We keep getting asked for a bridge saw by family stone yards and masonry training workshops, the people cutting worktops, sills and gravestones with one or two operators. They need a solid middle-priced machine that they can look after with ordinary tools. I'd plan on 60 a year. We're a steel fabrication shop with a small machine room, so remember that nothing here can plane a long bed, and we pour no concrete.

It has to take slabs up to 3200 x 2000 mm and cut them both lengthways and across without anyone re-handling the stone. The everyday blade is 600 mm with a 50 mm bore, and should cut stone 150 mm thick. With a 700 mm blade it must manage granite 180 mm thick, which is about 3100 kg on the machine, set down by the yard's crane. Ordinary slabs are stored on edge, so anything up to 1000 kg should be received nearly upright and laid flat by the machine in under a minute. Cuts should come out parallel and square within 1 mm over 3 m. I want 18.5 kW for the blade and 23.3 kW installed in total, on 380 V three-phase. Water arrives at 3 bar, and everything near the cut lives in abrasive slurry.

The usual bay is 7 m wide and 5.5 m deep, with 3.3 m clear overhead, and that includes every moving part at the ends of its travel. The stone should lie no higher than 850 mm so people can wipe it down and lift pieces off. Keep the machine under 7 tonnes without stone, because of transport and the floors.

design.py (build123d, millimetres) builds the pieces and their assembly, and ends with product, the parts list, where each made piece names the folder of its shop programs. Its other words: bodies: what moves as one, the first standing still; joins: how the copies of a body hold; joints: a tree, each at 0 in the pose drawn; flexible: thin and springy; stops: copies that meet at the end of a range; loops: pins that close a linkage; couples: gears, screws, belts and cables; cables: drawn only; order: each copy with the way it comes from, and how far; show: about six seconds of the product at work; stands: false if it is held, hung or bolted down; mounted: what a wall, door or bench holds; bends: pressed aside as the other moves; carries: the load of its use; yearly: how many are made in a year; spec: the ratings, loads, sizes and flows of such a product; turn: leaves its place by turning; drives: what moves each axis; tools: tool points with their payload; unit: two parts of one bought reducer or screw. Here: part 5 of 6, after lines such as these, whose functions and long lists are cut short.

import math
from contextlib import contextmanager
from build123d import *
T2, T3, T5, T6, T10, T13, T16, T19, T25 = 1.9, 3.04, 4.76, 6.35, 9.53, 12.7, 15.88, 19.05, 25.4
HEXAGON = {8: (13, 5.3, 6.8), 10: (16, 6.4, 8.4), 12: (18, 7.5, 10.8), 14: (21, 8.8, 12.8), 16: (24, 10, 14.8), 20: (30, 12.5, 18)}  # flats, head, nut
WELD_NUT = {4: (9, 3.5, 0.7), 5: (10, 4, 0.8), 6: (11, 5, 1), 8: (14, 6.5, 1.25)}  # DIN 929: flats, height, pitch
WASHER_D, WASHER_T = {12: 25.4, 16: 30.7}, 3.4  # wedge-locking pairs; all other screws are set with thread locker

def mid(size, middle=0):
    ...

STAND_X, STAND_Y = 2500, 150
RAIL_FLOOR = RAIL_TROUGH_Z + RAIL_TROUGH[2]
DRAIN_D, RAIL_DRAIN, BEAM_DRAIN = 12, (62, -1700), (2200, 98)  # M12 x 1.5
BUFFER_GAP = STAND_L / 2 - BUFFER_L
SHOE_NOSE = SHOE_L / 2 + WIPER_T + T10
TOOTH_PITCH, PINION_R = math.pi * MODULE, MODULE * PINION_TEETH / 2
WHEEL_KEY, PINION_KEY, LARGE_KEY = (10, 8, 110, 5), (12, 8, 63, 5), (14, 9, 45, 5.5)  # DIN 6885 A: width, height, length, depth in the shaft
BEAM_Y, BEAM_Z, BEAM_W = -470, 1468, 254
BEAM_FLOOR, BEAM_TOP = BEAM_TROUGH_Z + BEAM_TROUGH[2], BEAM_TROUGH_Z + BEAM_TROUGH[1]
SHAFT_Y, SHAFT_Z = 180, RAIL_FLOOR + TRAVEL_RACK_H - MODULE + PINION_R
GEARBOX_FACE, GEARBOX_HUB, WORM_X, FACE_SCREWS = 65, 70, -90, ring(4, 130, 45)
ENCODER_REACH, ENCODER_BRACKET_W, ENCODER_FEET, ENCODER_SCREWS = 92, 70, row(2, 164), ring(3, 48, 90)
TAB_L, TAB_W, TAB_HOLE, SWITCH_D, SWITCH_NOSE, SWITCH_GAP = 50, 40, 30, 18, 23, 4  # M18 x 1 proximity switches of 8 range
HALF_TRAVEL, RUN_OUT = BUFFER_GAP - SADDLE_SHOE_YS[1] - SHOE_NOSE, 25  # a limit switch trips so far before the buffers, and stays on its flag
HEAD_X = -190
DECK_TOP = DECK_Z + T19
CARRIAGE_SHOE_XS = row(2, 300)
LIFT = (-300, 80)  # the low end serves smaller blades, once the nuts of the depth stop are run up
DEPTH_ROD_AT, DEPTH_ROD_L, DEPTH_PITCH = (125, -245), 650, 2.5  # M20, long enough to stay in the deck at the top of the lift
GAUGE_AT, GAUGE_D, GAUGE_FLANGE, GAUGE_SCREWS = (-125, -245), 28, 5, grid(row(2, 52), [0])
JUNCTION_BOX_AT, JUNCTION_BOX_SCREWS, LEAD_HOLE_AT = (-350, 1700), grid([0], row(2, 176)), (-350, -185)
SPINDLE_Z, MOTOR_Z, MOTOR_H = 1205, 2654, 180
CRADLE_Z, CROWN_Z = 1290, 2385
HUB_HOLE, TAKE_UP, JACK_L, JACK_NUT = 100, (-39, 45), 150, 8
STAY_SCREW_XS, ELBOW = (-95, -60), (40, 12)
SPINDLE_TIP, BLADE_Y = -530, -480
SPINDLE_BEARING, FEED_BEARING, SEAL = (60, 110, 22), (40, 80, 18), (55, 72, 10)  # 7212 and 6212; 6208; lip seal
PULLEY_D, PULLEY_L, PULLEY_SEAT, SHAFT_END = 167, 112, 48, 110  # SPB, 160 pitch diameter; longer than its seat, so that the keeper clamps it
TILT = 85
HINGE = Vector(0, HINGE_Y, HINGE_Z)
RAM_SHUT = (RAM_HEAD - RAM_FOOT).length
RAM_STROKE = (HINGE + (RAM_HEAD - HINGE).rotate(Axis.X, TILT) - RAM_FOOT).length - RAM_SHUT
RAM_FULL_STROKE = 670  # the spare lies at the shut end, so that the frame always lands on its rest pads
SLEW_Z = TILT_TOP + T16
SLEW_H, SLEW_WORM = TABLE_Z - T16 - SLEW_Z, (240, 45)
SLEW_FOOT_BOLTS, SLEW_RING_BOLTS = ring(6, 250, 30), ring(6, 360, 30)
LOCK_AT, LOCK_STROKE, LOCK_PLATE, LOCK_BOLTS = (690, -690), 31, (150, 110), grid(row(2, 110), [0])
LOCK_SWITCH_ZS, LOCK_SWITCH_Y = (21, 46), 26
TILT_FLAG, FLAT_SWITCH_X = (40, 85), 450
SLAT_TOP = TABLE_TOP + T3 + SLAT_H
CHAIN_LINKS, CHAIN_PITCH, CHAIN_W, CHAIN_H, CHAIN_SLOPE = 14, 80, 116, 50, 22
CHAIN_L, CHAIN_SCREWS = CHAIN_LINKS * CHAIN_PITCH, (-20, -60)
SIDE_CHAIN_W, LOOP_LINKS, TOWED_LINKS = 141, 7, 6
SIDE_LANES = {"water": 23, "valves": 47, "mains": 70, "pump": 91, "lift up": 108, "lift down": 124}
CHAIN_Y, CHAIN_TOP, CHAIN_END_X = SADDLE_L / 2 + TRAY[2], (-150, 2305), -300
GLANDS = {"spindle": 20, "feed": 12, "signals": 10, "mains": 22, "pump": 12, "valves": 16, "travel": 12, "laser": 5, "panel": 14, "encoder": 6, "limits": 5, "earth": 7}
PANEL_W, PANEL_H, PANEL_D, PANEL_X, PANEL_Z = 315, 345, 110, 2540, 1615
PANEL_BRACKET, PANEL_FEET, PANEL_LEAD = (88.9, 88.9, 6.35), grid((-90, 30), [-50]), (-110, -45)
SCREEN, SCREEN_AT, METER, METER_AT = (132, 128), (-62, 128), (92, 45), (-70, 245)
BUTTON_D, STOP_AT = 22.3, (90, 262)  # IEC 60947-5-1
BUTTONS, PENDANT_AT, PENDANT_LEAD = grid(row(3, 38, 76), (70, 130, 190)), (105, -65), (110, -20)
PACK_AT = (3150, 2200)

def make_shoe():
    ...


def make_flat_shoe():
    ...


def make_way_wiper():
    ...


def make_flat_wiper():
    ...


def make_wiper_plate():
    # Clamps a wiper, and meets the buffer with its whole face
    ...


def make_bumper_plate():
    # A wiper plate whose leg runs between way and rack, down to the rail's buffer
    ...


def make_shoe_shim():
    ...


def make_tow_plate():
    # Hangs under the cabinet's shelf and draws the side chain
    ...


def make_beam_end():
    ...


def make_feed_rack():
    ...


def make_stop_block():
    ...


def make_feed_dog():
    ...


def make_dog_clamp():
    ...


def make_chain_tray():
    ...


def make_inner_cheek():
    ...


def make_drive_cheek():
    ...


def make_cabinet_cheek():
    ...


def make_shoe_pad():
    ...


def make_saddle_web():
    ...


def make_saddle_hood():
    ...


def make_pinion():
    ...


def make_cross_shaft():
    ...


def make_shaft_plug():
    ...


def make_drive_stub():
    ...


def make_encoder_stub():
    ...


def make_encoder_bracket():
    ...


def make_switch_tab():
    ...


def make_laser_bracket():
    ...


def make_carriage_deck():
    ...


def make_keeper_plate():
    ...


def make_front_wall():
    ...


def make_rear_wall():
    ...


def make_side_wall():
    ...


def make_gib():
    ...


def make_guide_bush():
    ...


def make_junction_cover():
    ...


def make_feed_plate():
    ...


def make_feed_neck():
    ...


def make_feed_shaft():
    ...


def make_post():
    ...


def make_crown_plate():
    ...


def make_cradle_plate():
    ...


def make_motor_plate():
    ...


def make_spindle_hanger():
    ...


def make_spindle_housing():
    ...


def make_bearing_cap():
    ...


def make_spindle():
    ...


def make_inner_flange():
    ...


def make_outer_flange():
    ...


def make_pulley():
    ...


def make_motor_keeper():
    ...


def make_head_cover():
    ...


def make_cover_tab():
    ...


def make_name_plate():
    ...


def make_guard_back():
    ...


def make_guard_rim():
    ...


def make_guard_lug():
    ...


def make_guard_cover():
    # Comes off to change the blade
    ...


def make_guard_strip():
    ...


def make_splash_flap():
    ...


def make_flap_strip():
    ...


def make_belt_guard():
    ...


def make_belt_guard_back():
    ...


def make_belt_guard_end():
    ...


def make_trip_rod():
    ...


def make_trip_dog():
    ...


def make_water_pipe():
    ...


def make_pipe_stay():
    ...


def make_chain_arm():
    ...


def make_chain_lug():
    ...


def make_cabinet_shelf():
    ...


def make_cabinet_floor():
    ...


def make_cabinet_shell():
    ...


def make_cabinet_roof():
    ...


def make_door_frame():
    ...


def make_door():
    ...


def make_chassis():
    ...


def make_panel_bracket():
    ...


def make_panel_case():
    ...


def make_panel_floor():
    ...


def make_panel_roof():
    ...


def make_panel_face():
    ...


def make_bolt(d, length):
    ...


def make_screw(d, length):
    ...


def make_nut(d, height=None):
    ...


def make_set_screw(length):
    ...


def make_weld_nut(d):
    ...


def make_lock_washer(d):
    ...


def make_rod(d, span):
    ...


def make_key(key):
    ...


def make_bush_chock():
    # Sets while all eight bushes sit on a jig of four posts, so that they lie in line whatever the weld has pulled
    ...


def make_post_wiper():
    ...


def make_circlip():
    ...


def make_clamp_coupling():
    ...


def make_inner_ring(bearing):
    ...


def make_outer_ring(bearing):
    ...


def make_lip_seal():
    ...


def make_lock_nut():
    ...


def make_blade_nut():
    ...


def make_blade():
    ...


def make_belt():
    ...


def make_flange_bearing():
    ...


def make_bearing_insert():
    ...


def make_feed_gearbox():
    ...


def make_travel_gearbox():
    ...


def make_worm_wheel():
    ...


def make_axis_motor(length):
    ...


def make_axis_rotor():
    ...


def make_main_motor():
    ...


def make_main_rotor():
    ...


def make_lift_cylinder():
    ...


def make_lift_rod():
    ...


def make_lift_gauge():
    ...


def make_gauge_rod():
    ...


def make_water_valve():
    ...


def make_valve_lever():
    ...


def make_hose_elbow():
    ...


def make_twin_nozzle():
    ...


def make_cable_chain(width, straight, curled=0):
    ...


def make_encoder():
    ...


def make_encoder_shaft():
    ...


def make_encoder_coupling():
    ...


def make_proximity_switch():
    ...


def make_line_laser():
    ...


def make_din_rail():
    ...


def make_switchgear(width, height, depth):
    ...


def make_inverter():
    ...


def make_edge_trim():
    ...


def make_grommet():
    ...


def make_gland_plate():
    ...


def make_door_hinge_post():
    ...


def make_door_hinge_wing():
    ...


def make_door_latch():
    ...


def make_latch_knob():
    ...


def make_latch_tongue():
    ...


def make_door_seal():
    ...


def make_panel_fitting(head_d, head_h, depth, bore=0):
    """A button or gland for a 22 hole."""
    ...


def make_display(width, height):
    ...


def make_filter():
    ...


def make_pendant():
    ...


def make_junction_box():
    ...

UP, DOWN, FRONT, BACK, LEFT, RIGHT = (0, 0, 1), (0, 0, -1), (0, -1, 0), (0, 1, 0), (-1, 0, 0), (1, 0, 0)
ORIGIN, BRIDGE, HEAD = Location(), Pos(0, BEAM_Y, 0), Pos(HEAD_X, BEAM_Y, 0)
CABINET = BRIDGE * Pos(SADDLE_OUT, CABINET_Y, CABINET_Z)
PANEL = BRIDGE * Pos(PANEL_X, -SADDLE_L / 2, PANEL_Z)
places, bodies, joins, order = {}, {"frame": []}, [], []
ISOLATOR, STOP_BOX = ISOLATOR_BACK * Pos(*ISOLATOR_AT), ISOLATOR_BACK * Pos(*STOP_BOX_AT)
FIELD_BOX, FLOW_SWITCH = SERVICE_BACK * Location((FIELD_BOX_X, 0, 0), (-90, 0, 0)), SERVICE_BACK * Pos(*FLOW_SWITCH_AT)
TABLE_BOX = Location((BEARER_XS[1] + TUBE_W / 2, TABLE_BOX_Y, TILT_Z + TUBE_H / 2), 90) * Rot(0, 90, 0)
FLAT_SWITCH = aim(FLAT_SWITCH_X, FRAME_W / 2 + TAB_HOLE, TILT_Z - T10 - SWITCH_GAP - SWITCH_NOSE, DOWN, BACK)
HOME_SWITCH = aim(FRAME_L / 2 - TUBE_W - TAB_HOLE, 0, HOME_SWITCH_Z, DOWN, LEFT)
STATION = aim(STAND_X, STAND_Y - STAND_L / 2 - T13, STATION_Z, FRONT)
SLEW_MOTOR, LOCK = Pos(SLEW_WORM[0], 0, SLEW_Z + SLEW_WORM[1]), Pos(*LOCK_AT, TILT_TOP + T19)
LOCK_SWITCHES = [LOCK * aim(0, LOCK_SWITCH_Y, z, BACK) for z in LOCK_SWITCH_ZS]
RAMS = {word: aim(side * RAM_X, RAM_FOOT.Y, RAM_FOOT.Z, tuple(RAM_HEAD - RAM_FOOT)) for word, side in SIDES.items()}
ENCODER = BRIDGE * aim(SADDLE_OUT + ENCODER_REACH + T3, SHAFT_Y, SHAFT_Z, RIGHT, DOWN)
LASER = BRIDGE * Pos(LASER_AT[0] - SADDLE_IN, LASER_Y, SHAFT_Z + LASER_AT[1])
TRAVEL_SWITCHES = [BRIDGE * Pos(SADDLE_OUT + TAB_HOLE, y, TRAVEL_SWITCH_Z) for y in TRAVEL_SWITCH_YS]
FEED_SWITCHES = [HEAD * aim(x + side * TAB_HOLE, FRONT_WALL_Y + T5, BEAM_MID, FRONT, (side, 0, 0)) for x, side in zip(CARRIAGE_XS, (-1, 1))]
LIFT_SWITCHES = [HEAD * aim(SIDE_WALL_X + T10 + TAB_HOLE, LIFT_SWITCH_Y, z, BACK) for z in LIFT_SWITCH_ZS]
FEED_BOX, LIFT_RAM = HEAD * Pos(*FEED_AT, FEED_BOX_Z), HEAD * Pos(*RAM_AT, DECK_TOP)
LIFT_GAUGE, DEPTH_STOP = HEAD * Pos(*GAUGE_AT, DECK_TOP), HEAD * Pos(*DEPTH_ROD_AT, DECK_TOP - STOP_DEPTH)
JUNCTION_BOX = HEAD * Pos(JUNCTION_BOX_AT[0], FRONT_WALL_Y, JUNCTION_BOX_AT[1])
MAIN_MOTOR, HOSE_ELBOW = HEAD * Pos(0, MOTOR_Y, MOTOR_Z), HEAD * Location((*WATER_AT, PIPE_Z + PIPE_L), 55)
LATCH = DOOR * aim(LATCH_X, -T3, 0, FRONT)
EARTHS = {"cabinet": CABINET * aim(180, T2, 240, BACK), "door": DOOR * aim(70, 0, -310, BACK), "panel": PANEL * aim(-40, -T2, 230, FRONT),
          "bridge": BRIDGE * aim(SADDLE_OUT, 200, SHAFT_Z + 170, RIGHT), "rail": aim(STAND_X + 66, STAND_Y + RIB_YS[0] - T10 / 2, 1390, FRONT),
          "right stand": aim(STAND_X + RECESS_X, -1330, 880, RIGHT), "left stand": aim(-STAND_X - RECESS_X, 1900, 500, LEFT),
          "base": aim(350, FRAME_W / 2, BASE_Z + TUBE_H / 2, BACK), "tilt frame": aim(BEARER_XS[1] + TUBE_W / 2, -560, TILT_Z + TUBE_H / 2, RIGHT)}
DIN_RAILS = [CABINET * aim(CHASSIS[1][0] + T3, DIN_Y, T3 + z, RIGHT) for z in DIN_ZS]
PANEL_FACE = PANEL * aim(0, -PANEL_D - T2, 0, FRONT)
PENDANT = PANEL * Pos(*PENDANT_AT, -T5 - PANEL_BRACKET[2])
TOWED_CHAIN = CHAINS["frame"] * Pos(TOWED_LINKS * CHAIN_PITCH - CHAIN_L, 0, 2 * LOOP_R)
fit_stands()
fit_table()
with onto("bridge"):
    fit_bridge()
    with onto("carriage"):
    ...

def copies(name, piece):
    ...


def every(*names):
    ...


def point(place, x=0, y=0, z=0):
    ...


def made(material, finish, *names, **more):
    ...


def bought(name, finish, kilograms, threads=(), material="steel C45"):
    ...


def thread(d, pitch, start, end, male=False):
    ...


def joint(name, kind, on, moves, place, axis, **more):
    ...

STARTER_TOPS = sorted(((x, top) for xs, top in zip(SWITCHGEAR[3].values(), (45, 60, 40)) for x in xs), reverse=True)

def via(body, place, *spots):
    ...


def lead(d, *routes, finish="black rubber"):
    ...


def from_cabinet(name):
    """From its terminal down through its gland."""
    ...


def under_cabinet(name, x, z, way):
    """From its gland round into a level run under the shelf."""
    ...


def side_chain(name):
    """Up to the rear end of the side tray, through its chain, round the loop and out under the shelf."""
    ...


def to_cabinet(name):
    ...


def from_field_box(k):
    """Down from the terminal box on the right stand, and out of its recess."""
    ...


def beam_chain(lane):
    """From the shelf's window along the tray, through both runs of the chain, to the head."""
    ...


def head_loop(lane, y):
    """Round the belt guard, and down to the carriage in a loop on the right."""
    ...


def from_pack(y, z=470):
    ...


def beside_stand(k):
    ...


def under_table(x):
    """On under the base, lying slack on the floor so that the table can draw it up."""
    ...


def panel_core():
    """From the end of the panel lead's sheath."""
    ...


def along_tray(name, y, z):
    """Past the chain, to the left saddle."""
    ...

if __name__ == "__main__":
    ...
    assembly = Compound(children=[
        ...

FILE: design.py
        *copies("Stop block", make_stop_block()),  # Stop block
        *copies("Beam end", make_beam_end()),  # Beam end
        *copies("Feed rack", make_feed_rack()),  # Feed rack
        *copies("Dog clamp", make_dog_clamp()),  # Dog clamp
        *copies("Feed dog", make_feed_dog()),  # Feed dog
        *copies("Screw M8x25", make_screw(8, 25)),  # Screw M8x25
        *copies("Flange bearing", make_flange_bearing()),  # Flange bearing
        *copies("Bearing insert", make_bearing_insert()),  # Bearing insert
        *copies("Cross shaft", make_cross_shaft()),  # Cross shaft
        *copies("Shaft plug", make_shaft_plug()),  # Shaft plug
        *copies("Clamp coupling", make_clamp_coupling()),  # Clamp coupling
        *copies("Bolt M14x30", make_bolt(14, 30)),  # Bolt M14x30
        *copies("Shoe", make_shoe()),  # Shoe
        *copies("Flat shoe", make_flat_shoe()),  # Flat shoe
        *copies("Way wiper", make_way_wiper()),  # Way wiper
        *copies("Flat wiper", make_flat_wiper()),  # Flat wiper
        *copies("Wiper plate", make_wiper_plate()),  # Wiper plate
        *copies("Bumper plate", make_bumper_plate()),  # Bumper plate
        *copies("Keeper plate", make_keeper_plate()),  # Keeper plate
        *copies("Front wall", make_front_wall()),  # Front wall
        *copies("Rear wall", make_rear_wall()),  # Rear wall
        *copies("Side wall", make_side_wall()),  # Side wall
        *copies("Carriage deck", make_carriage_deck()),  # Carriage deck
        *copies("Switch tab", make_switch_tab()),  # Switch tab
        *copies("Grommet", make_grommet()),  # Grommet
        *copies("Set screw M8x30", make_set_screw(30)),  # Set screw M8x30
        *copies("Nut M8", make_nut(8)),  # Nut M8
        *copies("Gib", make_gib()),  # Gib
        *copies("Screw M8x30", make_screw(8, 30)),  # Screw M8x30
        *copies("Guide bush", make_guide_bush()),  # Guide bush
        *copies("Bush chock", make_bush_chock()),  # Bush chock
        *copies("Post wiper", make_post_wiper()),  # Post wiper
        *copies("Inner cheek", make_inner_cheek()),  # Inner cheek
        *copies("Shoe pad", make_shoe_pad()),  # Shoe pad
        *copies("Saddle web", make_saddle_web()),  # Saddle web
        *copies("Drive cheek", make_drive_cheek()),  # Drive cheek
        *copies("Laser bracket", make_laser_bracket()),  # Laser bracket
        *copies("Shoe shim", make_shoe_shim()),  # Shoe shim
        *copies("Dowel 10x32", make_rod(10, (0, 32))),  # Dowel 10x32
        *copies("Cabinet cheek", make_cabinet_cheek()),  # Cabinet cheek
        *copies("Drive stub", make_drive_stub()),  # Drive stub
        *copies("Key 10x8", make_key(WHEEL_KEY)),  # Key 10x8
        *copies("Key 12x8", make_key(PINION_KEY)),  # Key 12x8
        *copies("Pinion", make_pinion()),  # Pinion
        *copies("Set screw M8x12", make_set_screw(12)),  # Set screw M8x12
        *copies("Encoder stub", make_encoder_stub()),  # Encoder stub
        *copies("Travel gearbox", make_travel_gearbox()),  # Travel gearbox
        *copies("Travel worm wheel", make_worm_wheel()),  # Travel worm wheel
        *copies("Travel motor", make_axis_motor(340)),  # Travel motor
        *copies("Travel rotor", make_axis_rotor()),  # Travel rotor
        *copies("Encoder coupling", make_encoder_coupling()),  # Encoder coupling
        *copies("Encoder bracket", make_encoder_bracket()),  # Encoder bracket
        *copies("Encoder", make_encoder()),  # Encoder
        *copies("Encoder shaft", make_encoder_shaft()),  # Encoder shaft
        *copies("Screw M4x8", make_screw(4, 8)),  # Screw M4x8
        *copies("Proximity switch", make_proximity_switch()),  # Proximity switch
        *copies("Line laser", make_line_laser()),  # Line laser
        *copies("Feed shaft", make_feed_shaft()),  # Feed shaft
        *copies("Feed plate", make_feed_plate()),  # Feed plate
        *copies("Feed bearing inner ring", make_inner_ring(FEED_BEARING)),  # Feed bearing inner ring
        *copies("Feed bearing outer ring", make_outer_ring(FEED_BEARING)),  # Feed bearing outer ring
        *copies("Feed neck", make_feed_neck()),  # Feed neck
        *copies("Feed gearbox", make_feed_gearbox()),  # Feed gearbox
        *copies("Feed worm wheel", make_worm_wheel()),  # Feed worm wheel
        *copies("Feed motor", make_axis_motor(285)),  # Feed motor
        *copies("Feed rotor", make_axis_rotor()),  # Feed rotor
        *copies("Screw M10x90", make_screw(10, 90)),  # Screw M10x90
        *copies("Lift cylinder", make_lift_cylinder()),  # Lift cylinder
        *copies("Lift rod", make_lift_rod()),  # Lift rod
        *copies("Lift gauge", make_lift_gauge()),  # Lift gauge
        *copies("Gauge rod", make_gauge_rod()),  # Gauge rod
        *copies("Screw M5x35", make_screw(5, 35)),  # Screw M5x35
        *copies("Stud M20x650", make_rod(20, (-DEPTH_ROD_L, 0))),  # Stud M20x650
        *copies("Nut M20", make_nut(20)),  # Nut M20
        *copies("Junction box", make_junction_box()),  # Junction box
        *copies("Junction cover", make_junction_cover()),  # Junction cover
        *copies("Crown plate", make_crown_plate()),  # Crown plate
        *copies("Chain arm", make_chain_arm()),  # Chain arm
        *copies("Chain lug", make_chain_lug()),  # Chain lug
        *copies("Post", make_post()),  # Post
        *copies("Bolt M20x50", make_bolt(20, 50)),  # Bolt M20x50
        *copies("Spindle housing", make_spindle_housing()),  # Spindle housing
        *copies("Spindle hanger", make_spindle_hanger()),  # Spindle hanger
        *copies("Spindle", make_spindle()),  # Spindle
        *copies("Nose bearing inner ring", make_inner_ring(SPINDLE_BEARING)),  # Nose bearing inner ring
        *copies("Nose bearing outer ring", make_outer_ring(SPINDLE_BEARING)),  # Nose bearing outer ring
        *copies("Tail bearing inner ring", make_inner_ring(SPINDLE_BEARING)),  # Tail bearing inner ring
        *copies("Tail bearing outer ring", make_outer_ring(SPINDLE_BEARING)),  # Tail bearing outer ring
        *copies("Lock nut", make_lock_nut()),  # Lock nut
        *copies("Circlip", make_circlip()),  # Circlip
        *copies("Bearing cap", make_bearing_cap()),  # Bearing cap
        *copies("Lip seal", make_lip_seal()),  # Lip seal
        *copies("Screw M8x55", make_screw(8, 55)),  # Screw M8x55
        *copies("Key 14x9", make_key(LARGE_KEY)),  # Key 14x9
        *copies("Cradle plate", make_cradle_plate()),  # Cradle plate
        *copies("Bolt M12x45", make_bolt(12, 45)),  # Bolt M12x45
        *copies("Trip rod", make_trip_rod()),  # Trip rod
        *copies("Trip dog", make_trip_dog()),  # Trip dog
        *copies("Screw M8x35", make_screw(8, 35)),  # Screw M8x35
        *copies("Stud M16x150", make_rod(16, (-JACK_L, 0))),  # Stud M16x150
        *copies("Thin nut M16", make_nut(16, JACK_NUT)),  # Thin nut M16
        *copies("Motor plate", make_motor_plate()),  # Motor plate
        *copies("Stud M12x55", make_rod(12, (-55, 0))),  # Stud M12x55
        *copies("Main motor", make_main_motor()),  # Main motor
        *copies("Main rotor", make_main_rotor()),  # Main rotor
        *copies("Nut M12", make_nut(12)),  # Nut M12
        *copies("Belt guard back", make_belt_guard_back()),  # Belt guard back
        *copies("Pulley", make_pulley()),  # Pulley
        *copies("Motor keeper", make_motor_keeper()),  # Motor keeper
        *copies("Lock washer M16", make_lock_washer(16)),  # Lock washer M16
        *copies("Belt", make_belt()),  # Belt
        *copies("Belt guard", make_belt_guard()),  # Belt guard
        *copies("Belt guard end", make_belt_guard_end()),  # Belt guard end
        *copies("Head cover", make_head_cover()),  # Head cover
        *copies("Name plate", make_name_plate()),  # Name plate
        *copies("Cover tab", make_cover_tab()),  # Cover tab
        *copies("Guard back", make_guard_back()),  # Guard back
        *copies("Guard strip", make_guard_strip()),  # Guard strip
        *copies("Guard rim", make_guard_rim()),  # Guard rim
        *copies("Guard lug", make_guard_lug()),  # Guard lug
        *copies("Guard cover", make_guard_cover()),  # Guard cover
        *copies("Weld nut M6", make_weld_nut(6)),  # Weld nut M6
        *copies("Splash flap", make_splash_flap()),  # Splash flap
        *copies("Flap strip", make_flap_strip()),  # Flap strip
        *copies("Screw M6x16", make_screw(6, 16)),  # Screw M6x16
        *copies("Water valve", make_water_valve()),  # Water valve
        *copies("Valve lever", make_valve_lever()),  # Valve lever
        *copies("Twin nozzle", make_twin_nozzle()),  # Twin nozzle
        *copies("Water pipe", make_water_pipe()),  # Water pipe
        *copies("Pipe stay", make_pipe_stay()),  # Pipe stay
        *copies("Hose elbow", make_hose_elbow()),  # Hose elbow
        *copies("Inner flange", make_inner_flange()),  # Inner flange
        *copies("Blade", make_blade()),  # Blade
        *copies("Outer flange", make_outer_flange()),  # Outer flange
        *copies("Blade nut", make_blade_nut()),  # Blade nut
        *copies("Saddle hood", make_saddle_hood()),  # Saddle hood
        *copies("Chain tray", make_chain_tray()),  # Chain tray
        *copies("Panel bracket", make_panel_bracket()),  # Panel bracket
        *copies("Weld nut M8", make_weld_nut(8)),  # Weld nut M8
        *copies("Cabinet shelf", make_cabinet_shelf()),  # Cabinet shelf
        *copies("Edge trim", make_edge_trim()),  # Edge trim
        *copies("Cabinet shell", make_cabinet_shell()),  # Cabinet shell
        *copies("Chassis", make_chassis()),  # Chassis
        *copies("Weld nut M5", make_weld_nut(5)),  # Weld nut M5
        *copies("Cabinet floor", make_cabinet_floor()),  # Cabinet floor
        *copies("Door frame", make_door_frame()),  # Door frame
        *copies("Cabinet roof", make_cabinet_roof()),  # Cabinet roof
        *copies("Door hinge post", make_door_hinge_post()),  # Door hinge post
        *copies("Door hinge wing", make_door_hinge_wing()),  # Door hinge wing
        *copies("Door", make_door()),  # Door
        *copies("Door seal", make_door_seal()),  # Door seal
        *copies("Door latch", make_door_latch()),  # Door latch
        *copies("Latch knob", make_latch_knob()),  # Latch knob
        *copies("Latch tongue", make_latch_tongue()),  # Latch tongue
        *copies("Cabinet fan", make_filter()),  # Cabinet fan
        *copies("Outlet filter", make_filter()),  # Outlet filter
        *copies("Gland plate", make_gland_plate()),  # Gland plate
        *copies("Screw M5x16", make_screw(5, 16)),  # Screw M5x16
        *copies("DIN rail", make_din_rail()),  # DIN rail
        *copies("Screw M5x10", make_screw(5, 10)),  # Screw M5x10
        *copies("Terminal strip", make_switchgear(380, 60, 50)),  # Terminal strip
        *copies("Inverter", make_inverter()),  # Inverter
        *copies("Branch breaker", make_switchgear(45, 96, 91)),  # Branch breaker
        *copies("Power supply", make_switchgear(63, 125, 114)),  # Power supply
        *copies("Current transformer", make_switchgear(36, 84, 58)),  # Current transformer
        *copies("PLC", make_switchgear(150, 90, 76)),  # PLC
        *copies("Safety relay", make_switchgear(45, 100, 114)),  # Safety relay
        *copies("Main breaker", make_switchgear(72, 90, 76)),  # Main breaker
        *copies("Contactor", make_switchgear(55, 120, 118)),  # Contactor
        *copies("Overload relay", make_switchgear(45, 80, 95)),  # Overload relay
        *copies("Spindle brake", make_switchgear(72, 120, 130)),  # Spindle brake
        *copies("Panel case", make_panel_case()),  # Panel case
        *copies("Weld nut M4", make_weld_nut(4)),  # Weld nut M4
        *copies("Panel floor", make_panel_floor()),  # Panel floor
        *copies("Panel roof", make_panel_roof()),  # Panel roof
        *copies("Cable gland", make_panel_fitting(24, 20, 8, 14)),  # Cable gland
        *copies("Cord gland", make_panel_fitting(24, 20, 10, 6)),  # Cord gland
        *copies("Panel face", make_panel_face()),  # Panel face
        *copies("Touch screen", make_display(*SCREEN)),  # Touch screen
        *copies("Ammeter", make_display(*METER)),  # Ammeter
        *copies("Push button", make_panel_fitting(24, 13, 45)),  # Push button
        *copies("Emergency stop", make_panel_fitting(40, 30, 45)),  # Emergency stop
        *copies("Pendant", make_pendant()),  # Pendant
        *copies("Cable chain", make_cable_chain(CHAIN_W, CHAIN_LINKS)),  # Cable chain
        *copies("Side chain", make_cable_chain(SIDE_CHAIN_W, CHAIN_LINKS)),  # Side chain
        *copies("Side chain end", make_cable_chain(SIDE_CHAIN_W, TOWED_LINKS, LOOP_LINKS - 2)),  # Side chain end
        *copies("Tow plate", make_tow_plate()),  # Tow plate
        *copies("Screw M8x14", make_screw(8, 14)),  # Screw M8x14
    ])

STEEL, SHEET, STAINLESS, C45 = "mild steel S235", "steel DC01", "stainless steel 304", "steel C45"
YELLOW, AMBER, GREY, BLUE_GREY = "#f0dc2c paint", "#f0a81c paint", "#c9d0d4 paint", "#a6b9c1 paint"
WHITE, MOTOR_GREY, SILVER, BLACK = "#dedfe0 paint", "#66727f paint", "#b9bdc2 paint", "black plastic"
TRAVEL_UNIT = "worm gearbox 090 100:1 with brake motor 1.1 kW 380 V 1400 rpm"
FEED_UNIT = "worm gearbox 090 60:1 with motor 1.5 kW 380 V 1400 rpm"
SLEW_UNIT = "slewing worm gearbox 102:1 with orbital oil motor 50 cm3 and 24 V encoder on its worm"
MAIN_UNIT = "induction motor IEC 180M 18.5 kW 380 V 1470 rpm IP55"
LIFT_UNIT = "hydraulic cylinder 63/36 x 380 with pilot check valve"
TILT_UNIT = f"hydraulic cylinder 80/45 x {RAM_FULL_STROKE} with load-holding valves on both ports and bronze-bushed eyes"
LOCK_UNIT = f"hydraulic locking cylinder 45/30 x {LOCK_STROKE} with taper pin and two sensor ports"
SHAFT_BEARING = "flange bearing UCFL208, 40 bore, with clamp collar"
ROLLER_UNIT, GAUGE_UNIT = "sealed track roller bearing PWTR 4090-2RS, 40x90x32", "linear position sensor 380 stroke 24 V IP67"
ISOLATOR_UNIT = "enclosed rotary isolator 63 A 380 V IP65, padlockable"
ENCODER_UNIT, VALVE_UNIT, DOOR_HINGE = "rotary encoder 58 mm 2500 pulses 24 V", "angle ball valve DN15 with press socket", "weld-on hinge with 90 degree stop"
TRAVEL = mid(2 * HALF_TRAVEL, STAND_Y - BEAM_Y)
PARKED = TRAVEL[1] - RUN_OUT  # on the rear limit switch; the far end of a turned slab is cut after a half turn of the table
FEED = mid(2 * (BUFFER_GAP - CARRIAGE_SHOE_XS[1] - SHOE_NOSE), -HEAD_X)
DEPTH_RUN = [360 * (z - DEPTH_STOP.position.Z) / DEPTH_PITCH for z in (DECK_TOP, CROWN_Z - 3 * HEXAGON[20][2])]  # from the carriage's deck to the rod's lock nut
RACK_RATIO = math.radians(PINION_R)

product = {
    "name": "Bridge saw for stone slabs",
    "yearly": 60,
    "pieces": {
        **made(STEEL, YELLOW, "Stand top", "Stand rib", "Stand panel", "Sling panel", "Sling tube", "Stand face", "Toe rib", "Stand skirt", "Stand toe",
               "Stand end", "Anchor lug", "Anchor plate", "Isolator plate", "Service plate", "Tray arm", "Side tray"),
        **made("cast iron", "cast iron", "Shoe", "Flat shoe", "Pulley"),
        **made(STEEL, GREY, "Rail foot", "Rail web", "Rail trough", "Rail rib", "Rail end", "Rail cap", "Travel flag", "Cross shaft", "Shaft plug",
               "Beam chord", "Beam web", "Beam trough", "Beam end", "Beam strip", "Rack seat", "Stop block", "Dog rail", "Dog post", "Chain tray",
               "Inner cheek", "Drive cheek", "Cabinet cheek", "Shoe pad", "Saddle web", "Saddle hood", "Encoder bracket", "Switch tab",
               "Laser bracket", "Cabinet shelf", "Tow plate", "Panel bracket"),
        **made(STEEL, AMBER, "Carriage deck", "Keeper plate", "Front wall", "Rear wall", "Side wall", "Feed plate", "Feed neck", "Crown plate",
               "Cradle plate", "Motor plate", "Spindle hanger", "Spindle housing", "Bearing cap", "Cover tab", "Chain arm", "Pipe stay"),
        **made(STEEL, BLUE_GREY, "Hinge rail", "Rear rail", "Side rail", "Bearer", "Leg", "Sole plate", "Rest pad", "Outrigger", "Ram ear", "Hinge leaf",
               "Hinge cheek", "Hinge lug", "Slew base", "Table hub", "Roller base", "Roller cheek", "Lock plate", "Socket seat", "Table edge",
               "Table end", "Joist", "Track quarter", "Stop pocket", "Striker plate", "Roller seat", "Outrigger cap", "Slab stop", "Stop holder",
               "Pocket floor", "Pin stop", "Tilt flag", "Home dog"),
        **made(STEEL, "#5a2a24 paint", "Deck sheet", "Rail pad"),
        **made(STEEL, "#6d6e6c paint", "Feed dog", "Dog clamp", "Chain lug"),
        **made(STEEL, "#c0281e paint", "Trip dog"),
        **made(STEEL, "zinc steel", "Keeper", "Motor keeper", "Trip rod", "Flap strip", "Wiper plate", "Bumper plate"),
        **made(SHEET, AMBER, "Junction cover"),
        **made(SHEET, WHITE, "Head cover", "Belt guard", "Belt guard back", "Belt guard end", "Cabinet shell", "Cabinet floor", "Cabinet roof", "Door frame", "Door",
               "Chassis", "Panel case", "Panel floor", "Panel roof"),
        **made(SHEET, "#c4c1be paint", "Guard back", "Guard rim", "Guard strip", "Guard cover"),
        **made(STEEL, "#c4c1be paint", "Guard lug"),
        **made(SHEET, "#85858a paint", "Panel face"),
        **made(STAINLESS, STAINLESS, "Name plate", "Water pipe", "Roller shim", "Shoe shim"),
        **made(C45, "steel", "Way", "Flat way", "Travel rack", "Feed rack", "Pinion"),
        **made(C45, "blackened steel", "Drive stub", "Encoder stub", "Feed shaft"),
        **made(C45, "zinc steel", "Pivot pin", "Roller pin"),
        **made(C45, "#6f4a3c paint", "Inner flange", "Outer flange"),
        **made("alloy steel 42CrMo4", "nickel", "Spindle"),
        **made("hardened shaft steel", "chrome", "Post"),
        **made("phosphor bronze", "phosphor bronze", "Gib", "Guide bush", "Pivot bush", "Index socket"),
        **made("rubber", "#8c8c88 plastic", "Splash flap"),
        **made("rubber NBR", "black rubber", "Way wiper", "Flat wiper"),
        **made("acacia", "acacia", "Slat"),
        **{name: {"bought": f"{standard} {name.split()[-1]}"} for name in places
           for word, standard in (("Bolt", "ISO4017"), ("Nut", "ISO4032"), ("Thin nut", "ISO4035"), ("Dowel", "ISO2338")) if name.startswith(word)},
        **{name: {"bought": f"{standard} {name.split()[-1]}", "finish": "blackened steel"} for name in places
           for word, standard in (("Screw", "ISO4762"), ("Sunk screw", "ISO10642"), ("Set screw", "ISO4026"), ("Stud", "ROD")) if name.startswith(word)},
        **{f"Weld nut M{d}": bought(f"weld nut DIN 929 M{d}", "steel", d ** 2 / 12000, [thread(d, pitch, (0, 0, 0), (0, 0, height))], STEEL)
           for d, (_, height, pitch) in WELD_NUT.items()},
        **{f"Lock washer M{d}": bought(f"wedge-locking washer pair M{d}, wide", "zinc steel", 0.01) for d in WASHER_D},
        "Earth stud": bought("earthing weld stud M6 with lug and nut", "steel", 0.008, material=STEEL),
        "Key 10x8": bought("parallel key DIN 6885 A 10x8x110", "steel", 0.068),
        "Key 12x8": bought("parallel key DIN 6885 A 12x8x63", "steel", 0.045),
        "Key 14x9": bought("parallel key DIN 6885 A 14x9x45", "steel", 0.042),
        "Buffer": bought("polyurethane buffer 38 x 30, 90 Shore A, with M8 stud", "black rubber", 0.06, [thread(8, 1.25, (0, 0, 0), (0, 0, -10), True)], "TPU"),
        "Grease nipple": bought("grease nipple DIN 71412 A M6", "zinc steel", 0.003, [thread(6, 1, (0, 0, 0), (0, 0, -5.5), True)]),
        "Drain plug": bought("screw plug M12x1.5 with sealing ring", "zinc steel", 0.02, [thread(DRAIN_D, 1.5, (0, 0, 0), (0, 0, -9), True)]),
        "Way bed": bought("epoxy chocking resin for machine ways", "#4a4f55 plastic", 1.1, material="resin"),
        "Bush chock": bought("epoxy chocking resin for bushes", "#4a4f55 plastic", 0.023, material="resin"),
        "Post wiper": bought("rod wiper seal 60x68x4", "black rubber", 0.004, material="rubber NBR"),
        "Circlip": {**bought("circlip DIN 471 60x3", "blackened steel", 0.026, material="spring steel"), "flexible": True},
        "Clamp coupling": bought("rigid clamp coupling 40/40, 77 x 100, 800 N m", "blackened steel", 2.5),
        "Roller": bought(ROLLER_UNIT, "steel", 0.8, material="bearing steel 100Cr6"),
        "Roller hub": bought(ROLLER_UNIT, "steel", 0.33, material="bearing steel 100Cr6"),
        "Flange bearing": bought(SHAFT_BEARING, MOTOR_GREY, 1.1, material="cast iron"),
        "Bearing insert": bought(SHAFT_BEARING, "steel", 0.5),
        **{f"{name} bearing {part} ring": bought(kind, "steel", kilograms / 2, material="bearing steel 100Cr6") for part in ("inner", "outer")
           for name, kind, kilograms in (("Nose", "sealed angular contact ball bearing 7212-2RS, 60x110x22, greased for life, matched back to back with light preload", 0.8),
                                         ("Tail", "sealed ball bearing 6212-2RS, 60x110x22", 0.78), ("Feed", "sealed ball bearing 6208, 40x80x18", 0.37))},
        "Lip seal": bought("radial shaft seal 55x72x10, rustproof garter", "black rubber", 0.025, material="rubber NBR"),
        "Lock nut": bought("bearing lock nut KMK12, M60x2, with locking screw", "steel", 0.2, [thread(60, 2, (0, 0, 0), (0, 0, 13))]),
        "Blade nut": bought("thin nut M48x2, left hand", "blackened steel", 0.56, [thread(48, 2, (0, 0, 0), (0, 0, 24))]),
        "Blade": bought("diamond saw blade 600 x 4.8 x 50", "stainless steel 304", 8),
        "Belt": bought("banded V-belt 4 x SPB 3400", "black rubber", 3.8, material="rubber CR"),
        "Main motor": bought(MAIN_UNIT, MOTOR_GREY, 130, material="cast iron"),
        "Main rotor": bought(MAIN_UNIT, "steel", 50, [thread(16, 2, (0, 0, SHAFT_END), (0, 0, SHAFT_END - 36))]),
        "Travel gearbox": bought(TRAVEL_UNIT, SILVER, 10, material="aluminium A380"),
        "Travel worm wheel": bought(TRAVEL_UNIT, "phosphor bronze", 4, material="phosphor bronze"),
        "Travel motor": bought(TRAVEL_UNIT, SILVER, 16, material="aluminium A380"),
        "Travel rotor": bought(TRAVEL_UNIT, "steel", 6),
        "Feed gearbox": bought(FEED_UNIT, SILVER, 8, [thread(10, 1.5, (x, y, -GEARBOX_FACE), (x, y, 18 - GEARBOX_FACE)) for x, y in FACE_SCREWS], "aluminium A380"),
        "Feed worm wheel": bought(FEED_UNIT, "phosphor bronze", 4, material="phosphor bronze"),
        "Feed motor": bought(FEED_UNIT, SILVER, 13, material="aluminium A380"),
        "Feed rotor": bought(FEED_UNIT, "steel", 6),
        "Lift cylinder": bought(LIFT_UNIT, "black paint", 11),
        "Lift rod": bought(LIFT_UNIT, "chrome", 5, [thread(20, 2.5, (0, 0, CROWN_Z - DECK_TOP), (0, 0, CROWN_Z - DECK_TOP - 32))]),
        "Tilt cylinder": bought(TILT_UNIT, "#55585a paint", 18),
        "Tilt rod": bought(TILT_UNIT, "chrome", 13),
        "Lock cylinder": bought(LOCK_UNIT, BLUE_GREY, 1.8, [thread(8, 1, (0, 34, z), (0, LOCK_SWITCH_Y - 1, z)) for z in LOCK_SWITCH_ZS]),
        "Lock pin": bought(LOCK_UNIT, "chrome", 0.4),
        "Lock switch": bought("cylinder proximity switch M8x1 24 V", "#3d6fb4 plastic", 0.02, [thread(8, 1, (0, 0, 0), (0, 0, 8), True)], "brass C360"),
        "Lift gauge": bought(GAUGE_UNIT, "aluminium", 0.55, material="aluminium 6063-T6"),
        "Gauge rod": bought(GAUGE_UNIT, STAINLESS, 0.35, [thread(5, 0.8, (0, 0, CROWN_Z - DECK_TOP), (0, 0, CROWN_Z - DECK_TOP - 14))], STAINLESS),
        "Slew housing": bought(SLEW_UNIT, "black paint", 45, [thread(16, 2, (x, y, 0), (x, y, 30)) for x, y in SLEW_FOOT_BOLTS], "ductile iron"),
        "Slew ring": bought(SLEW_UNIT, "blackened steel", 36, [thread(16, 2, (x, y, SLEW_H), (x, y, SLEW_H - 30)) for x, y in SLEW_RING_BOLTS]),
        "Slew motor": bought(SLEW_UNIT, "black paint", 5, material="cast iron"),
        "Slew worm": bought(SLEW_UNIT, "steel", 7),
        "Slew encoder": bought(SLEW_UNIT, "black paint", 0.35, material="aluminium A380"),
        "Power pack": bought("hydraulic power pack 2.2 kW 380 V, 100 bar, 11 l/min, 60 l tank, four 24 V valves, one proportional, table lowered at half pressure",
                             "#24577a paint", 120),
        "Water valve": bought(VALVE_UNIT, "brass", 0.4, [thread(16, 1.5, (0, -20, 0), (0, -7, 0))], "brass CW617N"),
        "Valve lever": bought(VALVE_UNIT, "#c0281e paint", 0.08, material="brass CW617N"),
        "Hose elbow": bought("press elbow DN15 with 16 mm hose tail", "brass", 0.08, material="brass CW617N"),
        "Twin nozzle": bought("jointed twin coolant nozzle M16x1.5", "brass", 0.42, [thread(16, 1.5, (0, 0, 0), (0, 14, 0), True)], "brass CW617N"),
        "Flow switch": bought("water flow switch DN15 24 V with hose tails and bracket", "brass", 0.6, material="brass CW617N"),
        **{name: bought(f"cable chain {kind}, with steel end bracket", BLACK, kilograms, [thread(8, 1.25, (x, 0, 0), (x, 8, 0)) for x in CHAIN_SCREWS], "PA6-GF30")
           for name, kind, kilograms in (("Cable chain", "40 x 100, half of 34 links", 1.9), ("Side chain", "40 x 125 R180, first 14 of 27 links", 1.8),
                                         ("Side chain end", "40 x 125 R180, last 13 of 27 links", 1.7))},
        "Encoder": bought(ENCODER_UNIT, "black paint", 0.25, [thread(4, 0.7, (x, y, 0), (x, y, 8)) for x, y in ENCODER_SCREWS], "aluminium A380"),
        "Encoder shaft": bought(ENCODER_UNIT, "steel", 0.05),
        "Encoder coupling": bought("bellows coupling 10/10 with clamp hubs", "aluminium", 0.03, material="aluminium 6061-T6"),
        "Proximity switch": bought("inductive proximity switch M18x1 24 V", "#3d6fb4 plastic", 0.06, [thread(SWITCH_D, 1, (0, 0, -SWITCH_NOSE), (0, 0, T5), True)], "brass C360"),
        "Line laser": bought("line laser 650 nm 24 V with holder", "black paint", 0.2, material="aluminium 6061-T6"),
        "Junction box": bought("terminal box IP65 110 x 150 x 70", "grey plastic", 0.5, material="ABS V0"),
        "DIN rail": bought("top hat rail 35 x 7.5 x 450", "zinc steel", 0.15),
        **{name: bought(kind, "#d8d8d2 plastic", kilograms, material="PC-ABS V0") for name, kind, kilograms in (
            ("Terminal strip", "terminal blocks 10 mm2 with earth terminals", 0.9), ("Main breaker", "lockable isolating breaker 63 A 380 V", 0.6),
            ("Contactor", "contactor 40 A, coil 24 V", 0.9), ("Overload relay", "electronic motor overload relay 5 to 25 A", 0.4),
            ("Inverter", "frequency inverter 1.5 kW 380 V with safe torque off", 1.4), ("PLC", "PLC 24 V, 40 inputs, 24 outputs, two counters, analogue in and out", 0.7),
            ("Power supply", "power supply 380 V to 24 V 10 A", 1), ("Safety relay", "two-channel safety relay 24 V", 0.3),
            ("Current transformer", "current transformer 30/5 A for top hat rail", 0.2),
            ("Branch breaker", "three-pole circuit breaker 10 A 380 V", 0.3), ("Spindle brake", "DC injection brake module 80 A 380 V with standstill output", 1.1))},
        "Gland plate": bought("cable entry plate with twelve glands", BLACK, 0.25, material="PA6"),
        "Door hinge post": bought(DOOR_HINGE, WHITE, 0.1, material=STEEL),
        "Door hinge wing": bought(DOOR_HINGE, WHITE, 0.09, material=STEEL),
        **{name: bought("lockable quarter-turn latch with wing knob and clamp nut", finish, 0.04, material=material)
           for name, finish, material in (("Door latch", "black paint", "zinc"), ("Latch knob", "black paint", "zinc"), ("Latch tongue", "zinc steel", STEEL))},
        "Grommet": bought("push-in rubber grommet 40/10", "black rubber", 0.015, material="rubber EPDM"),
        "Door seal": bought("self-adhesive soft sponge strip 3 x 4, 2600 long", "black rubber", 0.005, material="foam"),
        "Edge trim": bought("rubber edge trim, 360 long", "black rubber", 0.015, material="rubber EPDM"),
        "Cable gland": bought("cable gland 22 with clamp nut", BLACK, 0.02, material="PA6"),
        "Cord gland": bought("cable gland 22 for a 6 mm cord, with clamp nut", BLACK, 0.02, material="PA6"),
        "Cabinet fan": bought("filter fan 92 x 92, 24 V 4 W, with spring clips", "grey plastic", 0.35, material="ABS V0"),
        "Outlet filter": bought("outlet filter 92 x 92 with spring clips", "grey plastic", 0.1, material="ABS V0"),
        "Push button": bought("push button 22 mm 24 V with clamp collar", "#30343a plastic", 0.05, material="PA6"),
        "Emergency stop": bought("emergency stop button 22 mm, two break contacts, with clamp collar", "#c0281e plastic", 0.08, material="PA6"),
        "Touch screen": bought("touch screen 5.7 inch 24 V with spring clips", "#4a5468 plastic", 0.7, material="PC-ABS V0"),
        "Ammeter": bought("digital panel ammeter 96 x 48 with spring clips", BLACK, 0.2, material="PC-ABS V0"),
        "Pendant": bought("wired hand pendant 24 V with stop button and magnet", BLACK, 0.4, material="ABS V0"),
        "Button station": bought("five-button station 24 V IP65", "#e8e8ee plastic", 0.9, material="ABS V0"),
        "Stop box": bought("enclosure IP65 for one 22 mm button, with cable gland", "#f0dc2c plastic", 0.15, material="PC V0"),
        "Isolator": bought(ISOLATOR_UNIT, "grey plastic", 1.3, material="PC V0"),
        "Isolator handle": bought(ISOLATOR_UNIT, "#c0281e plastic", 0.08, material="PC V0"),
    },
    "bodies": bodies,
    # Welds are MIG fillets, made before paint; studs and weld nuts are projection welded.
    "joins": joins,
    "joints": [
        joint("travel", "slide", "frame", "bridge", BRIDGE * Pos(0, 0, RAIL_FLOOR), BACK, range=TRAVEL, lifts_off=True),
        joint("cross shaft", "hinge", "bridge", "cross shaft", BRIDGE * Pos(0, SHAFT_Y, SHAFT_Z), RIGHT),
        joint("travel rotor", "hinge", "bridge", "travel rotor", places["Travel rotor"][0], BACK),
        joint("feed", "slide", "bridge", "carriage", HEAD * Pos(0, 0, BEAM_FLOOR), RIGHT, range=FEED),
        joint("feed shaft", "hinge", "carriage", "feed shaft", FEED_BOX, UP),
        joint("feed rotor", "hinge", "carriage", "feed rotor", places["Feed rotor"][0], BACK),
        joint("lift", "slide", "carriage", "head", LIFT_RAM, UP, range=LIFT, after={"depth lock": DEPTH_RUN[1], "depth stop": DEPTH_RUN[1]}),
        joint("depth lock", "screw", "head", "depth lock", DEPTH_STOP, UP, range=[0, DEPTH_RUN[1]], pitch=DEPTH_PITCH),  # jams the stop nut
        joint("depth stop", "screw", "head", "depth stop", DEPTH_STOP, UP, range=DEPTH_RUN, pitch=DEPTH_PITCH, after={"depth lock": DEPTH_RUN[1]}),
        joint("isolator", "hinge", "frame", "isolator handle", ISOLATOR, UP, range=[0, 90], holds_by=["Isolator-1", "Isolator handle-1"]),
        joint("spindle", "hinge", "head", "spindle", HEAD * Pos(0, 0, SPINDLE_Z), BACK),
        joint("main rotor", "hinge", "head", "main rotor", MAIN_MOTOR, BACK),
        joint("water", "hinge", "head", "valve lever", places["Valve lever"][0], LEFT, range=[0, 90], holds_by=["Water valve-1", "Valve lever-1"]),
        joint("door", "hinge", "bridge", "door", places["Door hinge post"][0], UP, range=[0, 90]),
        joint("latch", "hinge", "door", "latch", LATCH, UP, range=[0, 90], after={"door": 90}, holds_by=["Door latch-1", "Latch knob-1"]),
        joint("tilt", "hinge", "frame", "tilt frame", Pos(HINGE), RIGHT, range=[0, TILT], after={"travel": PARKED}),
        *[joint(f"{word} ram foot", "hinge", "frame", f"{word} barrel", ram, RIGHT, range=[-20, 1]) for word, ram in RAMS.items()],
        *[joint(f"{word} ram", "slide", f"{word} barrel", f"{word} rod", ram, UP, range=[0, RAM_STROKE]) for word, ram in RAMS.items()],
        joint("lock", "slide", "tilt frame", "lock pin", LOCK, UP, range=[-LOCK_STROKE, 0]),
        joint("turn", "hinge", "tilt frame", "table", Pos(0, 0, SLEW_Z), UP, range=[-180, 180], after={"lock": -LOCK_STROKE}),
        joint("slew worm", "hinge", "tilt frame", "slew worm", SLEW_MOTOR, BACK),
        *[joint(f"roller {k}", "hinge", "tilt frame", f"roller {k}", place, UP) for k, place in enumerate(places["Roller"], 1)],
    ],
    "stops": [
        {"joint": "travel", "at": TRAVEL[0], "between": ["Bumper plate-2", "Buffer-1"]},
        {"joint": "travel", "at": TRAVEL[1], "between": ["Bumper plate-1", "Buffer-2"]},
        {"joint": "feed", "at": FEED[0], "between": ["Wiper plate-3", "Buffer-5"]},
        {"joint": "feed", "at": FEED[1], "between": ["Wiper plate-4", "Buffer-6"]},
        *[{"joint": "lift", "at": end, "between": ["Lift rod-1", "Lift cylinder-1"]} for end in LIFT],
        {"joint": "depth lock", "at": 0, "between": ["Nut M20-2", "Nut M20-3"]},
        {"joint": "depth lock", "at": DEPTH_RUN[1], "between": ["Nut M20-2", "Nut M20-1"]},
        {"joint": "depth stop", "at": DEPTH_RUN[0], "between": ["Nut M20-3", "Carriage deck-1"]},
        *[{"joint": "lock", "at": end, "between": ["Lock pin-1", "Lock cylinder-1"]} for end in (-LOCK_STROKE, 0)],
        {"joint": "tilt", "at": 0, "between": ["Rear rail-2", "Rest pad-1"]},
        {"joint": "tilt", "at": TILT, "between": ["Tilt rod-1", "Tilt cylinder-1"]},
        *[{"joint": "water", "at": end, "between": ["Valve lever-1", "Water valve-1"]} for end in (0, 90)],
        {"joint": "door", "at": 0, "between": ["Door hinge wing-1", "Door hinge post-1"]},
        {"joint": "door", "at": 90, "between": ["Door seal-1", "Door frame-1"]},
        *[{"joint": "latch", "at": end, "between": ["Latch knob-1", "Door latch-1"]} for end in (0, 90)],
        *[{"joint": "isolator", "at": end, "between": ["Isolator handle-1", "Isolator-1"]} for end in (0, 90)],
    ],
    "bends": [["Splash flap-1", "Slat-8"]],
    "loops": [{"between": [f"{word} rod", "tilt frame"], "at": point(ram, z=RAM_SHUT), "axis": RIGHT} for word, ram in RAMS.items()],
    "couples": [
        {"follows": "cross shaft", "drive": "travel", "ratio": -1 / RACK_RATIO, "between": ["Pinion-1", "Travel rack-1"]},
        {"follows": "travel rotor", "drive": "cross shaft", "ratio": 100, "between": ["Travel rotor-1", "Travel worm wheel-1"], "unit": True},
        {"follows": "feed shaft", "drive": "feed", "ratio": 1 / RACK_RATIO, "between": ["Pinion-3", "Feed rack-1"]},
        {"follows": "feed rotor", "drive": "feed shaft", "ratio": 60, "between": ["Feed rotor-1", "Feed worm wheel-1"], "unit": True},
        {"follows": "main rotor", "drive": "spindle", "between": ["Pulley-2", "Pulley-1"], "belt": "Belt-1"},
        {"follows": "slew worm", "drive": "turn", "ratio": 102, "between": ["Slew worm-1", "Slew ring-1"], "unit": True},
    ],
    # Only the travel motor has a holding brake: check valves hold lift and tilt, and the worm and the lock pin hold the turn
    "drives": [
        {"joint": "travel", "by": ["Travel motor-1", "Travel rotor-1"], "rated": 8000, "peak": 12000, "speed": 66, "brake": True},
        {"joint": "feed", "by": ["Feed motor-1", "Feed rotor-1"], "rated": 8000, "peak": 12000, "speed": 110},
        {"joint": "lift", "by": ["Lift cylinder-1", "Lift rod-1"], "rated": 10000, "peak": 30000, "speed": 5, "brake": True},
        {"joint": "spindle", "by": ["Main motor-1", "Main rotor-1"], "rated": 115, "peak": 250, "speed": 8820},
        {"joint": "tilt", "by": ["Tilt cylinder-1", "Tilt rod-1"], "rated": 20000, "peak": 28000, "speed": 2.4, "brake": True},  # both rams together
        {"joint": "turn", "by": ["Slew motor-1", "Slew worm-1"], "rated": 1000, "peak": 2400, "speed": 9, "brake": True},
        {"joint": "lock", "by": ["Lock cylinder-1", "Lock pin-1"], "rated": 3000, "peak": 8000, "speed": 30},
    ],
    "tools": [{"on": "Blade-1", "at": point(HEAD, 0, BLADE_Y, SPINDLE_Z), "payload_kg": 12},  # the heaviest blade
              {"on": "Slat-12", "at": [0, 0, SLAT_TOP], "payload_kg": 1000}],  # the heaviest slab that is tilted
    "carries": [{"on": every("Slat"), "newtons": 30400}],  # granite, 3200 x 2000 x 180, which takes the 700 blade
    # 380 V, three-phase, 63 A: mains lead (5 x 10 mm2), isolator on the right stand, side chain, terminals, main breaker; inverters, pump and power supply each have a 10 A breaker.
    #   main motor, 36 A: three star-delta contactors, overload relay, injection brake, "spindle" lead (7 x 6 mm2) in the beam chain
    #     a current transformer in one winding's line feeds the meter, by way of the terminals and two 1.5 mm2 cores of the "panel" lead
    #   feed motor, 3.7 A: first inverter, screened "feed" lead in the beam chain
    #   travel motor, 2.8 A, and its brake: second inverter and its brake output, "travel" lead along the tray
    #   pump motor, 5 A: fourth contactor, second overload relay, "pump" lead in the side chain
    # 24 V, 10 A, from the power supply: PLC, safety relay, contactor coils, cabinet fan, and
    #   feed and lift switches, lift gauge: PLC inputs, "signals" lead to the carriage's junction box; travel switches: "limits" lead
    #   travel encoder: the PLC's first counter, screened "encoder" lead; line laser: PLC output, "laser" lead
    #   four oil valves, button station, fixed stop button, flow switch, table-flat switch: junction box on the right stand, "valves" lead (34 cores)
    #   table-home switch, two lock switches, slew encoder (second counter): junction box on the tilting frame, and on to that on the stand
    #   screen, meter, buttons and pendant: "panel" lead
    # Each stop button (panel, pendant, stand) opens both channels of the safety relay, which drops the contactors, the inverters and the valves.
    # Whenever the spindle's contactors drop, the injection brake stops the blade in about 3 s.
    # Interlocks; the table's buttons act only while they are held:
    #   tilt: bridge on its rear switch, blade at rest, table home, lock in
    #   turn: table flat, head up, lock out; the proportional valve creeps the last 3 degrees at 0.3 a second, and the encoder stops it at the socket
    #     once the lock is in, the same valve presses the table anticlockwise against the pin with 1000 N m, and the worm holds it there
    #   travel, feed and spindle: table flat and lock in; the spindle also needs the flow switch
    #   lift: the gauge sets each step and the top; the lower dog checks the gauge as it passes its switch, the upper one ends the cut, 3 before the depth stop
    # Earth: a core in each motor lead; 10 mm2 from the isolator to both stands, the right rail and both table frames, and from the terminals to cabinet and bridge;
    "cables": [
        lead(GLANDS["mains"], via("frame", ORIGIN, (3050, -1100, 11, FRONT), (2760, -1555, 300, (-0.5, 0, 1))), via("frame", ISOLATOR, (-40, -120, 70, BACK))),
        lead(GLANDS["mains"], via("frame", ISOLATOR, (40, -120, 70, FRONT)), via("frame", ORIGIN, (2640, -1100, 330, BACK), (2640, 1900, 330, BACK)), to_cabinet("mains")),
        lead(GLANDS["pump"], from_pack(-150, 570), to_cabinet("pump")),
        lead(GLANDS["valves"], from_field_box(4), via("frame", ORIGIN, (2720, 1900, 380, BACK)), to_cabinet("valves")),
        lead(10, from_field_box(3), via("frame", ORIGIN, (2830, 1900, 420, BACK)), via("frame", Pos(*PACK_AT), (-190, 76, 525, RIGHT))),
        lead(5, via("frame", FIELD_BOX, (55, -40, 50, RIGHT)), via("frame", FLOW_SWITCH, (-15, 0, 70, RIGHT))),

        lead(10, from_field_box(2), beside_stand(-1), under_table(375), via("tilt frame", ORIGIN, (340, -480, 290, UP)), via("tilt frame", TABLE_BOX, (0, -50, -75, UP))),
        lead(5, from_field_box(1), beside_stand(-2), via("frame", ORIGIN, (FLAT_SWITCH_X + 60, 950, 6, FRONT)), via("frame", FLAT_SWITCH, (0, 0, 32, DOWN))),
        lead(5, via("tilt frame", TABLE_BOX, (35, -50, 75, UP)), via("tilt frame", ORIGIN, (560, -40, 295, RIGHT)), via("tilt frame", HOME_SWITCH, (0, 0, 32, DOWN))),
        lead(6, via("tilt frame", TABLE_BOX, (-55, -45, -30, LEFT)), via("tilt frame", SLEW_MOTOR, (0, -215, 0, BACK))),
        *[lead(4, via("tilt frame", TABLE_BOX, (-40, -70, z, FRONT)), via("tilt frame", ORIGIN, (620, -440 + z, 380, (1, -1, 0))), via("tilt frame", switch, (0, 0, 40, DOWN)))
          for switch, z in zip(LOCK_SWITCHES, (-50, -30))],
        lead(5, via("carriage", JUNCTION_BOX, (55, -55, 50, RIGHT)), via("carriage", HEAD, (-225, -262, 1750, RIGHT)), via("carriage", LIFT_GAUGE, (-GAUGE_D / 2, 0, -120, RIGHT))),
        lead(GLANDS["spindle"], from_cabinet("spindle"), beam_chain(42),
             via("head", HEAD, (-60, 547, 2420, UP), (-170, 520, 2570, (-0.7, -0.6, 0.4))), via("head", MAIN_MOTOR, (-205, -40, 0, FRONT), (-205, -160, 0, FRONT))),
        lead(GLANDS["feed"], from_cabinet("feed"), beam_chain(72), head_loop(72, -95), via("carriage", places["Feed motor"][0], (135, 110, 0, LEFT))),
        lead(GLANDS["signals"], from_cabinet("signals"), beam_chain(102), head_loop(102, -110),
             via("carriage", HEAD, (-150, -110, 1925, LEFT), (-290, -160, 1935, (-1, -0.4, 0)), (*LEAD_HOLE_AT, DECK_TOP, DOWN), (*LEAD_HOLE_AT, JUNCTION_BOX_AT[1] + 75, DOWN))),
        *[lead(12, from_pack(port), side_chain(name), via("bridge", TOWED_CHAIN, (130, SIDE_LANES[name], 60, RIGHT)), beam_chain(upper), head_loop(upper, y),
               via("carriage", HEAD, (35, y, 1925, LEFT))) for port, name, upper, y in ((60, "lift down", 59, -155), (100, "lift up", 87, -138))],  # lift oil
        lead(22, via("frame", ORIGIN, (3050, 1000, 11, BACK), (2740, 1430, 400, (-0.4, 0, 1))), via("frame", FLOW_SWITCH, (-135, -90, 45, BACK), (-60, 0, 30, RIGHT), (-35, 0, 30, RIGHT)),
             finish="#2f7a66 plastic"),
        lead(22, via("frame", FLOW_SWITCH, (35, 0, 30, RIGHT), (80, 0, 30, RIGHT)), via("frame", ORIGIN, (2760, 2150, 440, BACK)), side_chain("water"),
             via("bridge", TOWED_CHAIN, (100, SIDE_LANES["water"] + 15, 45, (1, 0.4, 0.5))), beam_chain(20),
             via("head", HEAD, (130, CHAIN_Y + 20, 2400, RIGHT), (330, 300, 2300, (0.2, -1, -0.4)), (440, -60, 2190, FRONT)),
             via("head", HOSE_ELBOW, (ELBOW[0] + 10, 0, ELBOW[1], LEFT), (15, 0, ELBOW[1], LEFT)), finish="#2f7a66 plastic"),  # cooling water
        lead(GLANDS["travel"], along_tray("travel", 95, 1610), via("bridge", BRIDGE, (-2600, CHAIN_Y + 95, 1560, LEFT), (-2766, 540, 1500, FRONT)),
             via("bridge", places["Travel motor"][0], (115, 160, 0, FRONT))),
        lead(GLANDS["laser"], along_tray("laser", 75, 1610), via("bridge", BRIDGE, (-2375, 520, 1680, FRONT), (-2400, 200, 1828, FRONT), (-2400, -190, 1828, FRONT),
                                                                 (-2410, -440, 1735, (0, -1, -0.5)), (-2400, -478, 1700, (1, 0, -0.3))), via("bridge", LASER, (-39, -18, 16, (1, 0, -0.8)))),
        lead(GLANDS["encoder"], under_cabinet("encoder", 200, -60, FRONT), via("bridge", CABINET, (200, 60, -60, FRONT)), via("bridge", ENCODER, (0, 29, 35, FRONT))),
        lead(GLANDS["limits"], under_cabinet("limits", 185, -40, FRONT), via("bridge", CABINET, (185, 0, -30, FRONT)),
             via("bridge", TRAVEL_SWITCHES[1], (30, 60, 150, (-0.5, -1, 0)), (0, 0, 32, DOWN))),
        lead(5, via("bridge", TRAVEL_SWITCHES[1], (0, -5, 32, UP)), via("bridge", TRAVEL_SWITCHES[0], (0, 0, 32, DOWN))),
        lead(GLANDS["panel"], under_cabinet("panel", 170, -75, FRONT), via("bridge", CABINET, (234, 300, -45, FRONT), (234, -30, -45, FRONT)),
             via("bridge", PANEL, (20, 300, 380, (-0.5, -1, 0.3)), (PANEL_LEAD[0], 30, PANEL_H + 95, FRONT), (*PANEL_LEAD, PANEL_H + 24, DOWN), (*PANEL_LEAD, PANEL_H - 20, DOWN)),
             via("bridge", PANEL_FACE, (-100, 150, -45, (0, -1, 0.6)))),
        *[lead(4, panel_core(), via("bridge", PANEL_FACE, (x, y + 25, -88, FRONT), (x, y, -45, UP))) for x, y in (STOP_AT, METER_AT, *BUTTONS)],
        lead(6, panel_core(), via("bridge", PANEL, (*PENDANT_LEAD, 10, DOWN), (*PENDANT_LEAD, -30, DOWN)), via("bridge", PENDANT, (5, 22.5, -60, FRONT))),
        lead(10, via("frame", STATION, (93, 0, 30, RIGHT)), via("frame", ORIGIN, (2690, -1800, 1330, BACK), (2600, -1500, 1245, BACK), (2600, 1150, 1245, BACK), (2635, 1335, 1140, DOWN)),
             via("frame", FIELD_BOX, (-20, -55, 75, DOWN))),
        lead(7, via("frame", STOP_BOX, (-BUTTON_D / 2, 0, 30, LEFT), (-50, 0, 30, LEFT), (-75, 40, 50, BACK)), via("frame", ORIGIN, (2630, -1720, 1150, UP), (2586, -1450, 1250, BACK), (2586, 1200, 1250, BACK), (2635, 1375, 1160, DOWN)),
             via("frame", FIELD_BOX, (20, -55, 75, DOWN))),
        lead(5, via("carriage", JUNCTION_BOX, (55, -40, 0, RIGHT)), via("carriage", HEAD, (-270, -255, 1700, (1, -1, 0)), (-200, -275, 1690, (0.3, -1, -0.5)), (-290, -292, 1540, LEFT), (-420, -292, 1650, LEFT)),
             via("carriage", FEED_SWITCHES[0], (0, 0, 32, DOWN))),
        *[lead(5, via("carriage", JUNCTION_BOX, (55, -12, z, RIGHT)), via("carriage", HEAD, (240, -158, 1700 + z, RIGHT), (280, -260, 1700 + z, FRONT), (300, -287, 1700 + z, RIGHT), (322, -250, 1700 + z, BACK)),
               via("carriage", switch, (0, 0, 32, DOWN))) for switch, z in zip([*LIFT_SWITCHES, FEED_SWITCHES[1]], (-50, 20, -20))],
        *[lead(d, via("bridge", DIN_RAILS[a], (x, low, 22, BACK)), via("bridge", DIN_RAILS[b], (x, -high, 22, BACK)))
          for d, a, b, x, low, high in ((16, 0, 3, 180, 30, 45), (10, 0, 1, -130, 30, 85), (10, 0, 1, -30, 30, 85), (6, 0, 1, 130, 30, 62.5), (6, 1, 2, -130, 85, 45),
                                        (6, 1, 2, -30, 85, 45), (6, 1, 2, 5, 85, 50), (6, 2, 3, -90, 45, 60), (6, 2, 3, 10, 50, 60), (6, 0, 2, -80, 30, 45),
                                        (14, 0, 3, 90.5, 30, 60), (6, 2, 3, 140, 48, 45), (6, 1, 2, 130, 62.5, 48), (6, 2, 3, 70, 48, 60),
                                        (6, 1, 2, 55, 48, 48), (12, 4, 0, -178, 60, 30), (6, 4, 0, -158, 60, 30),
                                        (14, 0, 2, -183, 30, 42), (14, 2, 3, -183, 42, 40))],  # cabinet wiring
        lead(6, via("bridge", DIN_RAILS[2], (120, 48, 45, BACK), (48, 48, 45, FRONT))),
        lead(6, via("bridge", DIN_RAILS[1], (50, -48, 45, FRONT), (50, -85, 60, FRONT), (-10, -85, 90, BACK))),
        lead(6, via("bridge", DIN_RAILS[1], (-45, -85, 90, FRONT), (-115, -85, 90, BACK))),
        *[lead(d, start, via(body, EARTHS[stud], (0, 0, 16, DOWN)), finish="#9db52a plastic") for d, stud, body, start in (
            (7, "cabinet", "bridge", via("bridge", DIN_RAILS[0], (-170, 0, 50, UP))), (4, "panel", "bridge", panel_core()),
            (4, "door", "door", via("bridge", EARTHS["cabinet"], (0, 0, 16, UP), (80, 0, 90, RIGHT))),
            (7, "bridge", "bridge", under_cabinet("earth", 60, -28, FRONT) + via("bridge", CABINET, (60, -10, -22, FRONT), (60, -60, 50, UP))),
            (7, "right stand", "frame", via("frame", ISOLATOR, (80, 0, 60, RIGHT))),
            (7, "rail", "frame", via("frame", EARTHS["right stand"], (0, 0, 16, UP), (0, 240, 95, BACK), (0, 440, 85, BACK))),
            (7, "base", "frame", via("frame", EARTHS["right stand"], (0, 0, 16, UP), (40, -300, 110, FRONT)) + via("frame", ORIGIN, (2815, -900, 6, BACK))
             + beside_stand(-3) + via("frame", ORIGIN, (400, 1050, 6, FRONT))),
            (7, "tilt frame", "tilt frame", via("frame", EARTHS["base"], (0, 0, 16, UP)) + via("frame", ORIGIN, (350, 870, 90, DOWN)) + under_table(350)
             + via("tilt frame", ORIGIN, (320, -560, 280, UP))),
            (7, "left stand", "frame", via("frame", EARTHS["base"], (0, 0, 16, UP))
             + via("frame", ORIGIN, (100, 1250, 6, (-1, 1, 0)), (-2450, 2280, 6, LEFT), (-2790, 2080, 60, FRONT), (-2700, 1900, 400, UP))))],  # earth
        *[lead(4, via("bridge", DIN_RAILS[3], (a - 3, high, 40, BACK), ((a + b) / 2, max(high, low) + 20, 40, LEFT), (b + 3, low, 40, FRONT))) for (a, high), (b, low) in zip(STARTER_TOPS, STARTER_TOPS[1:])],
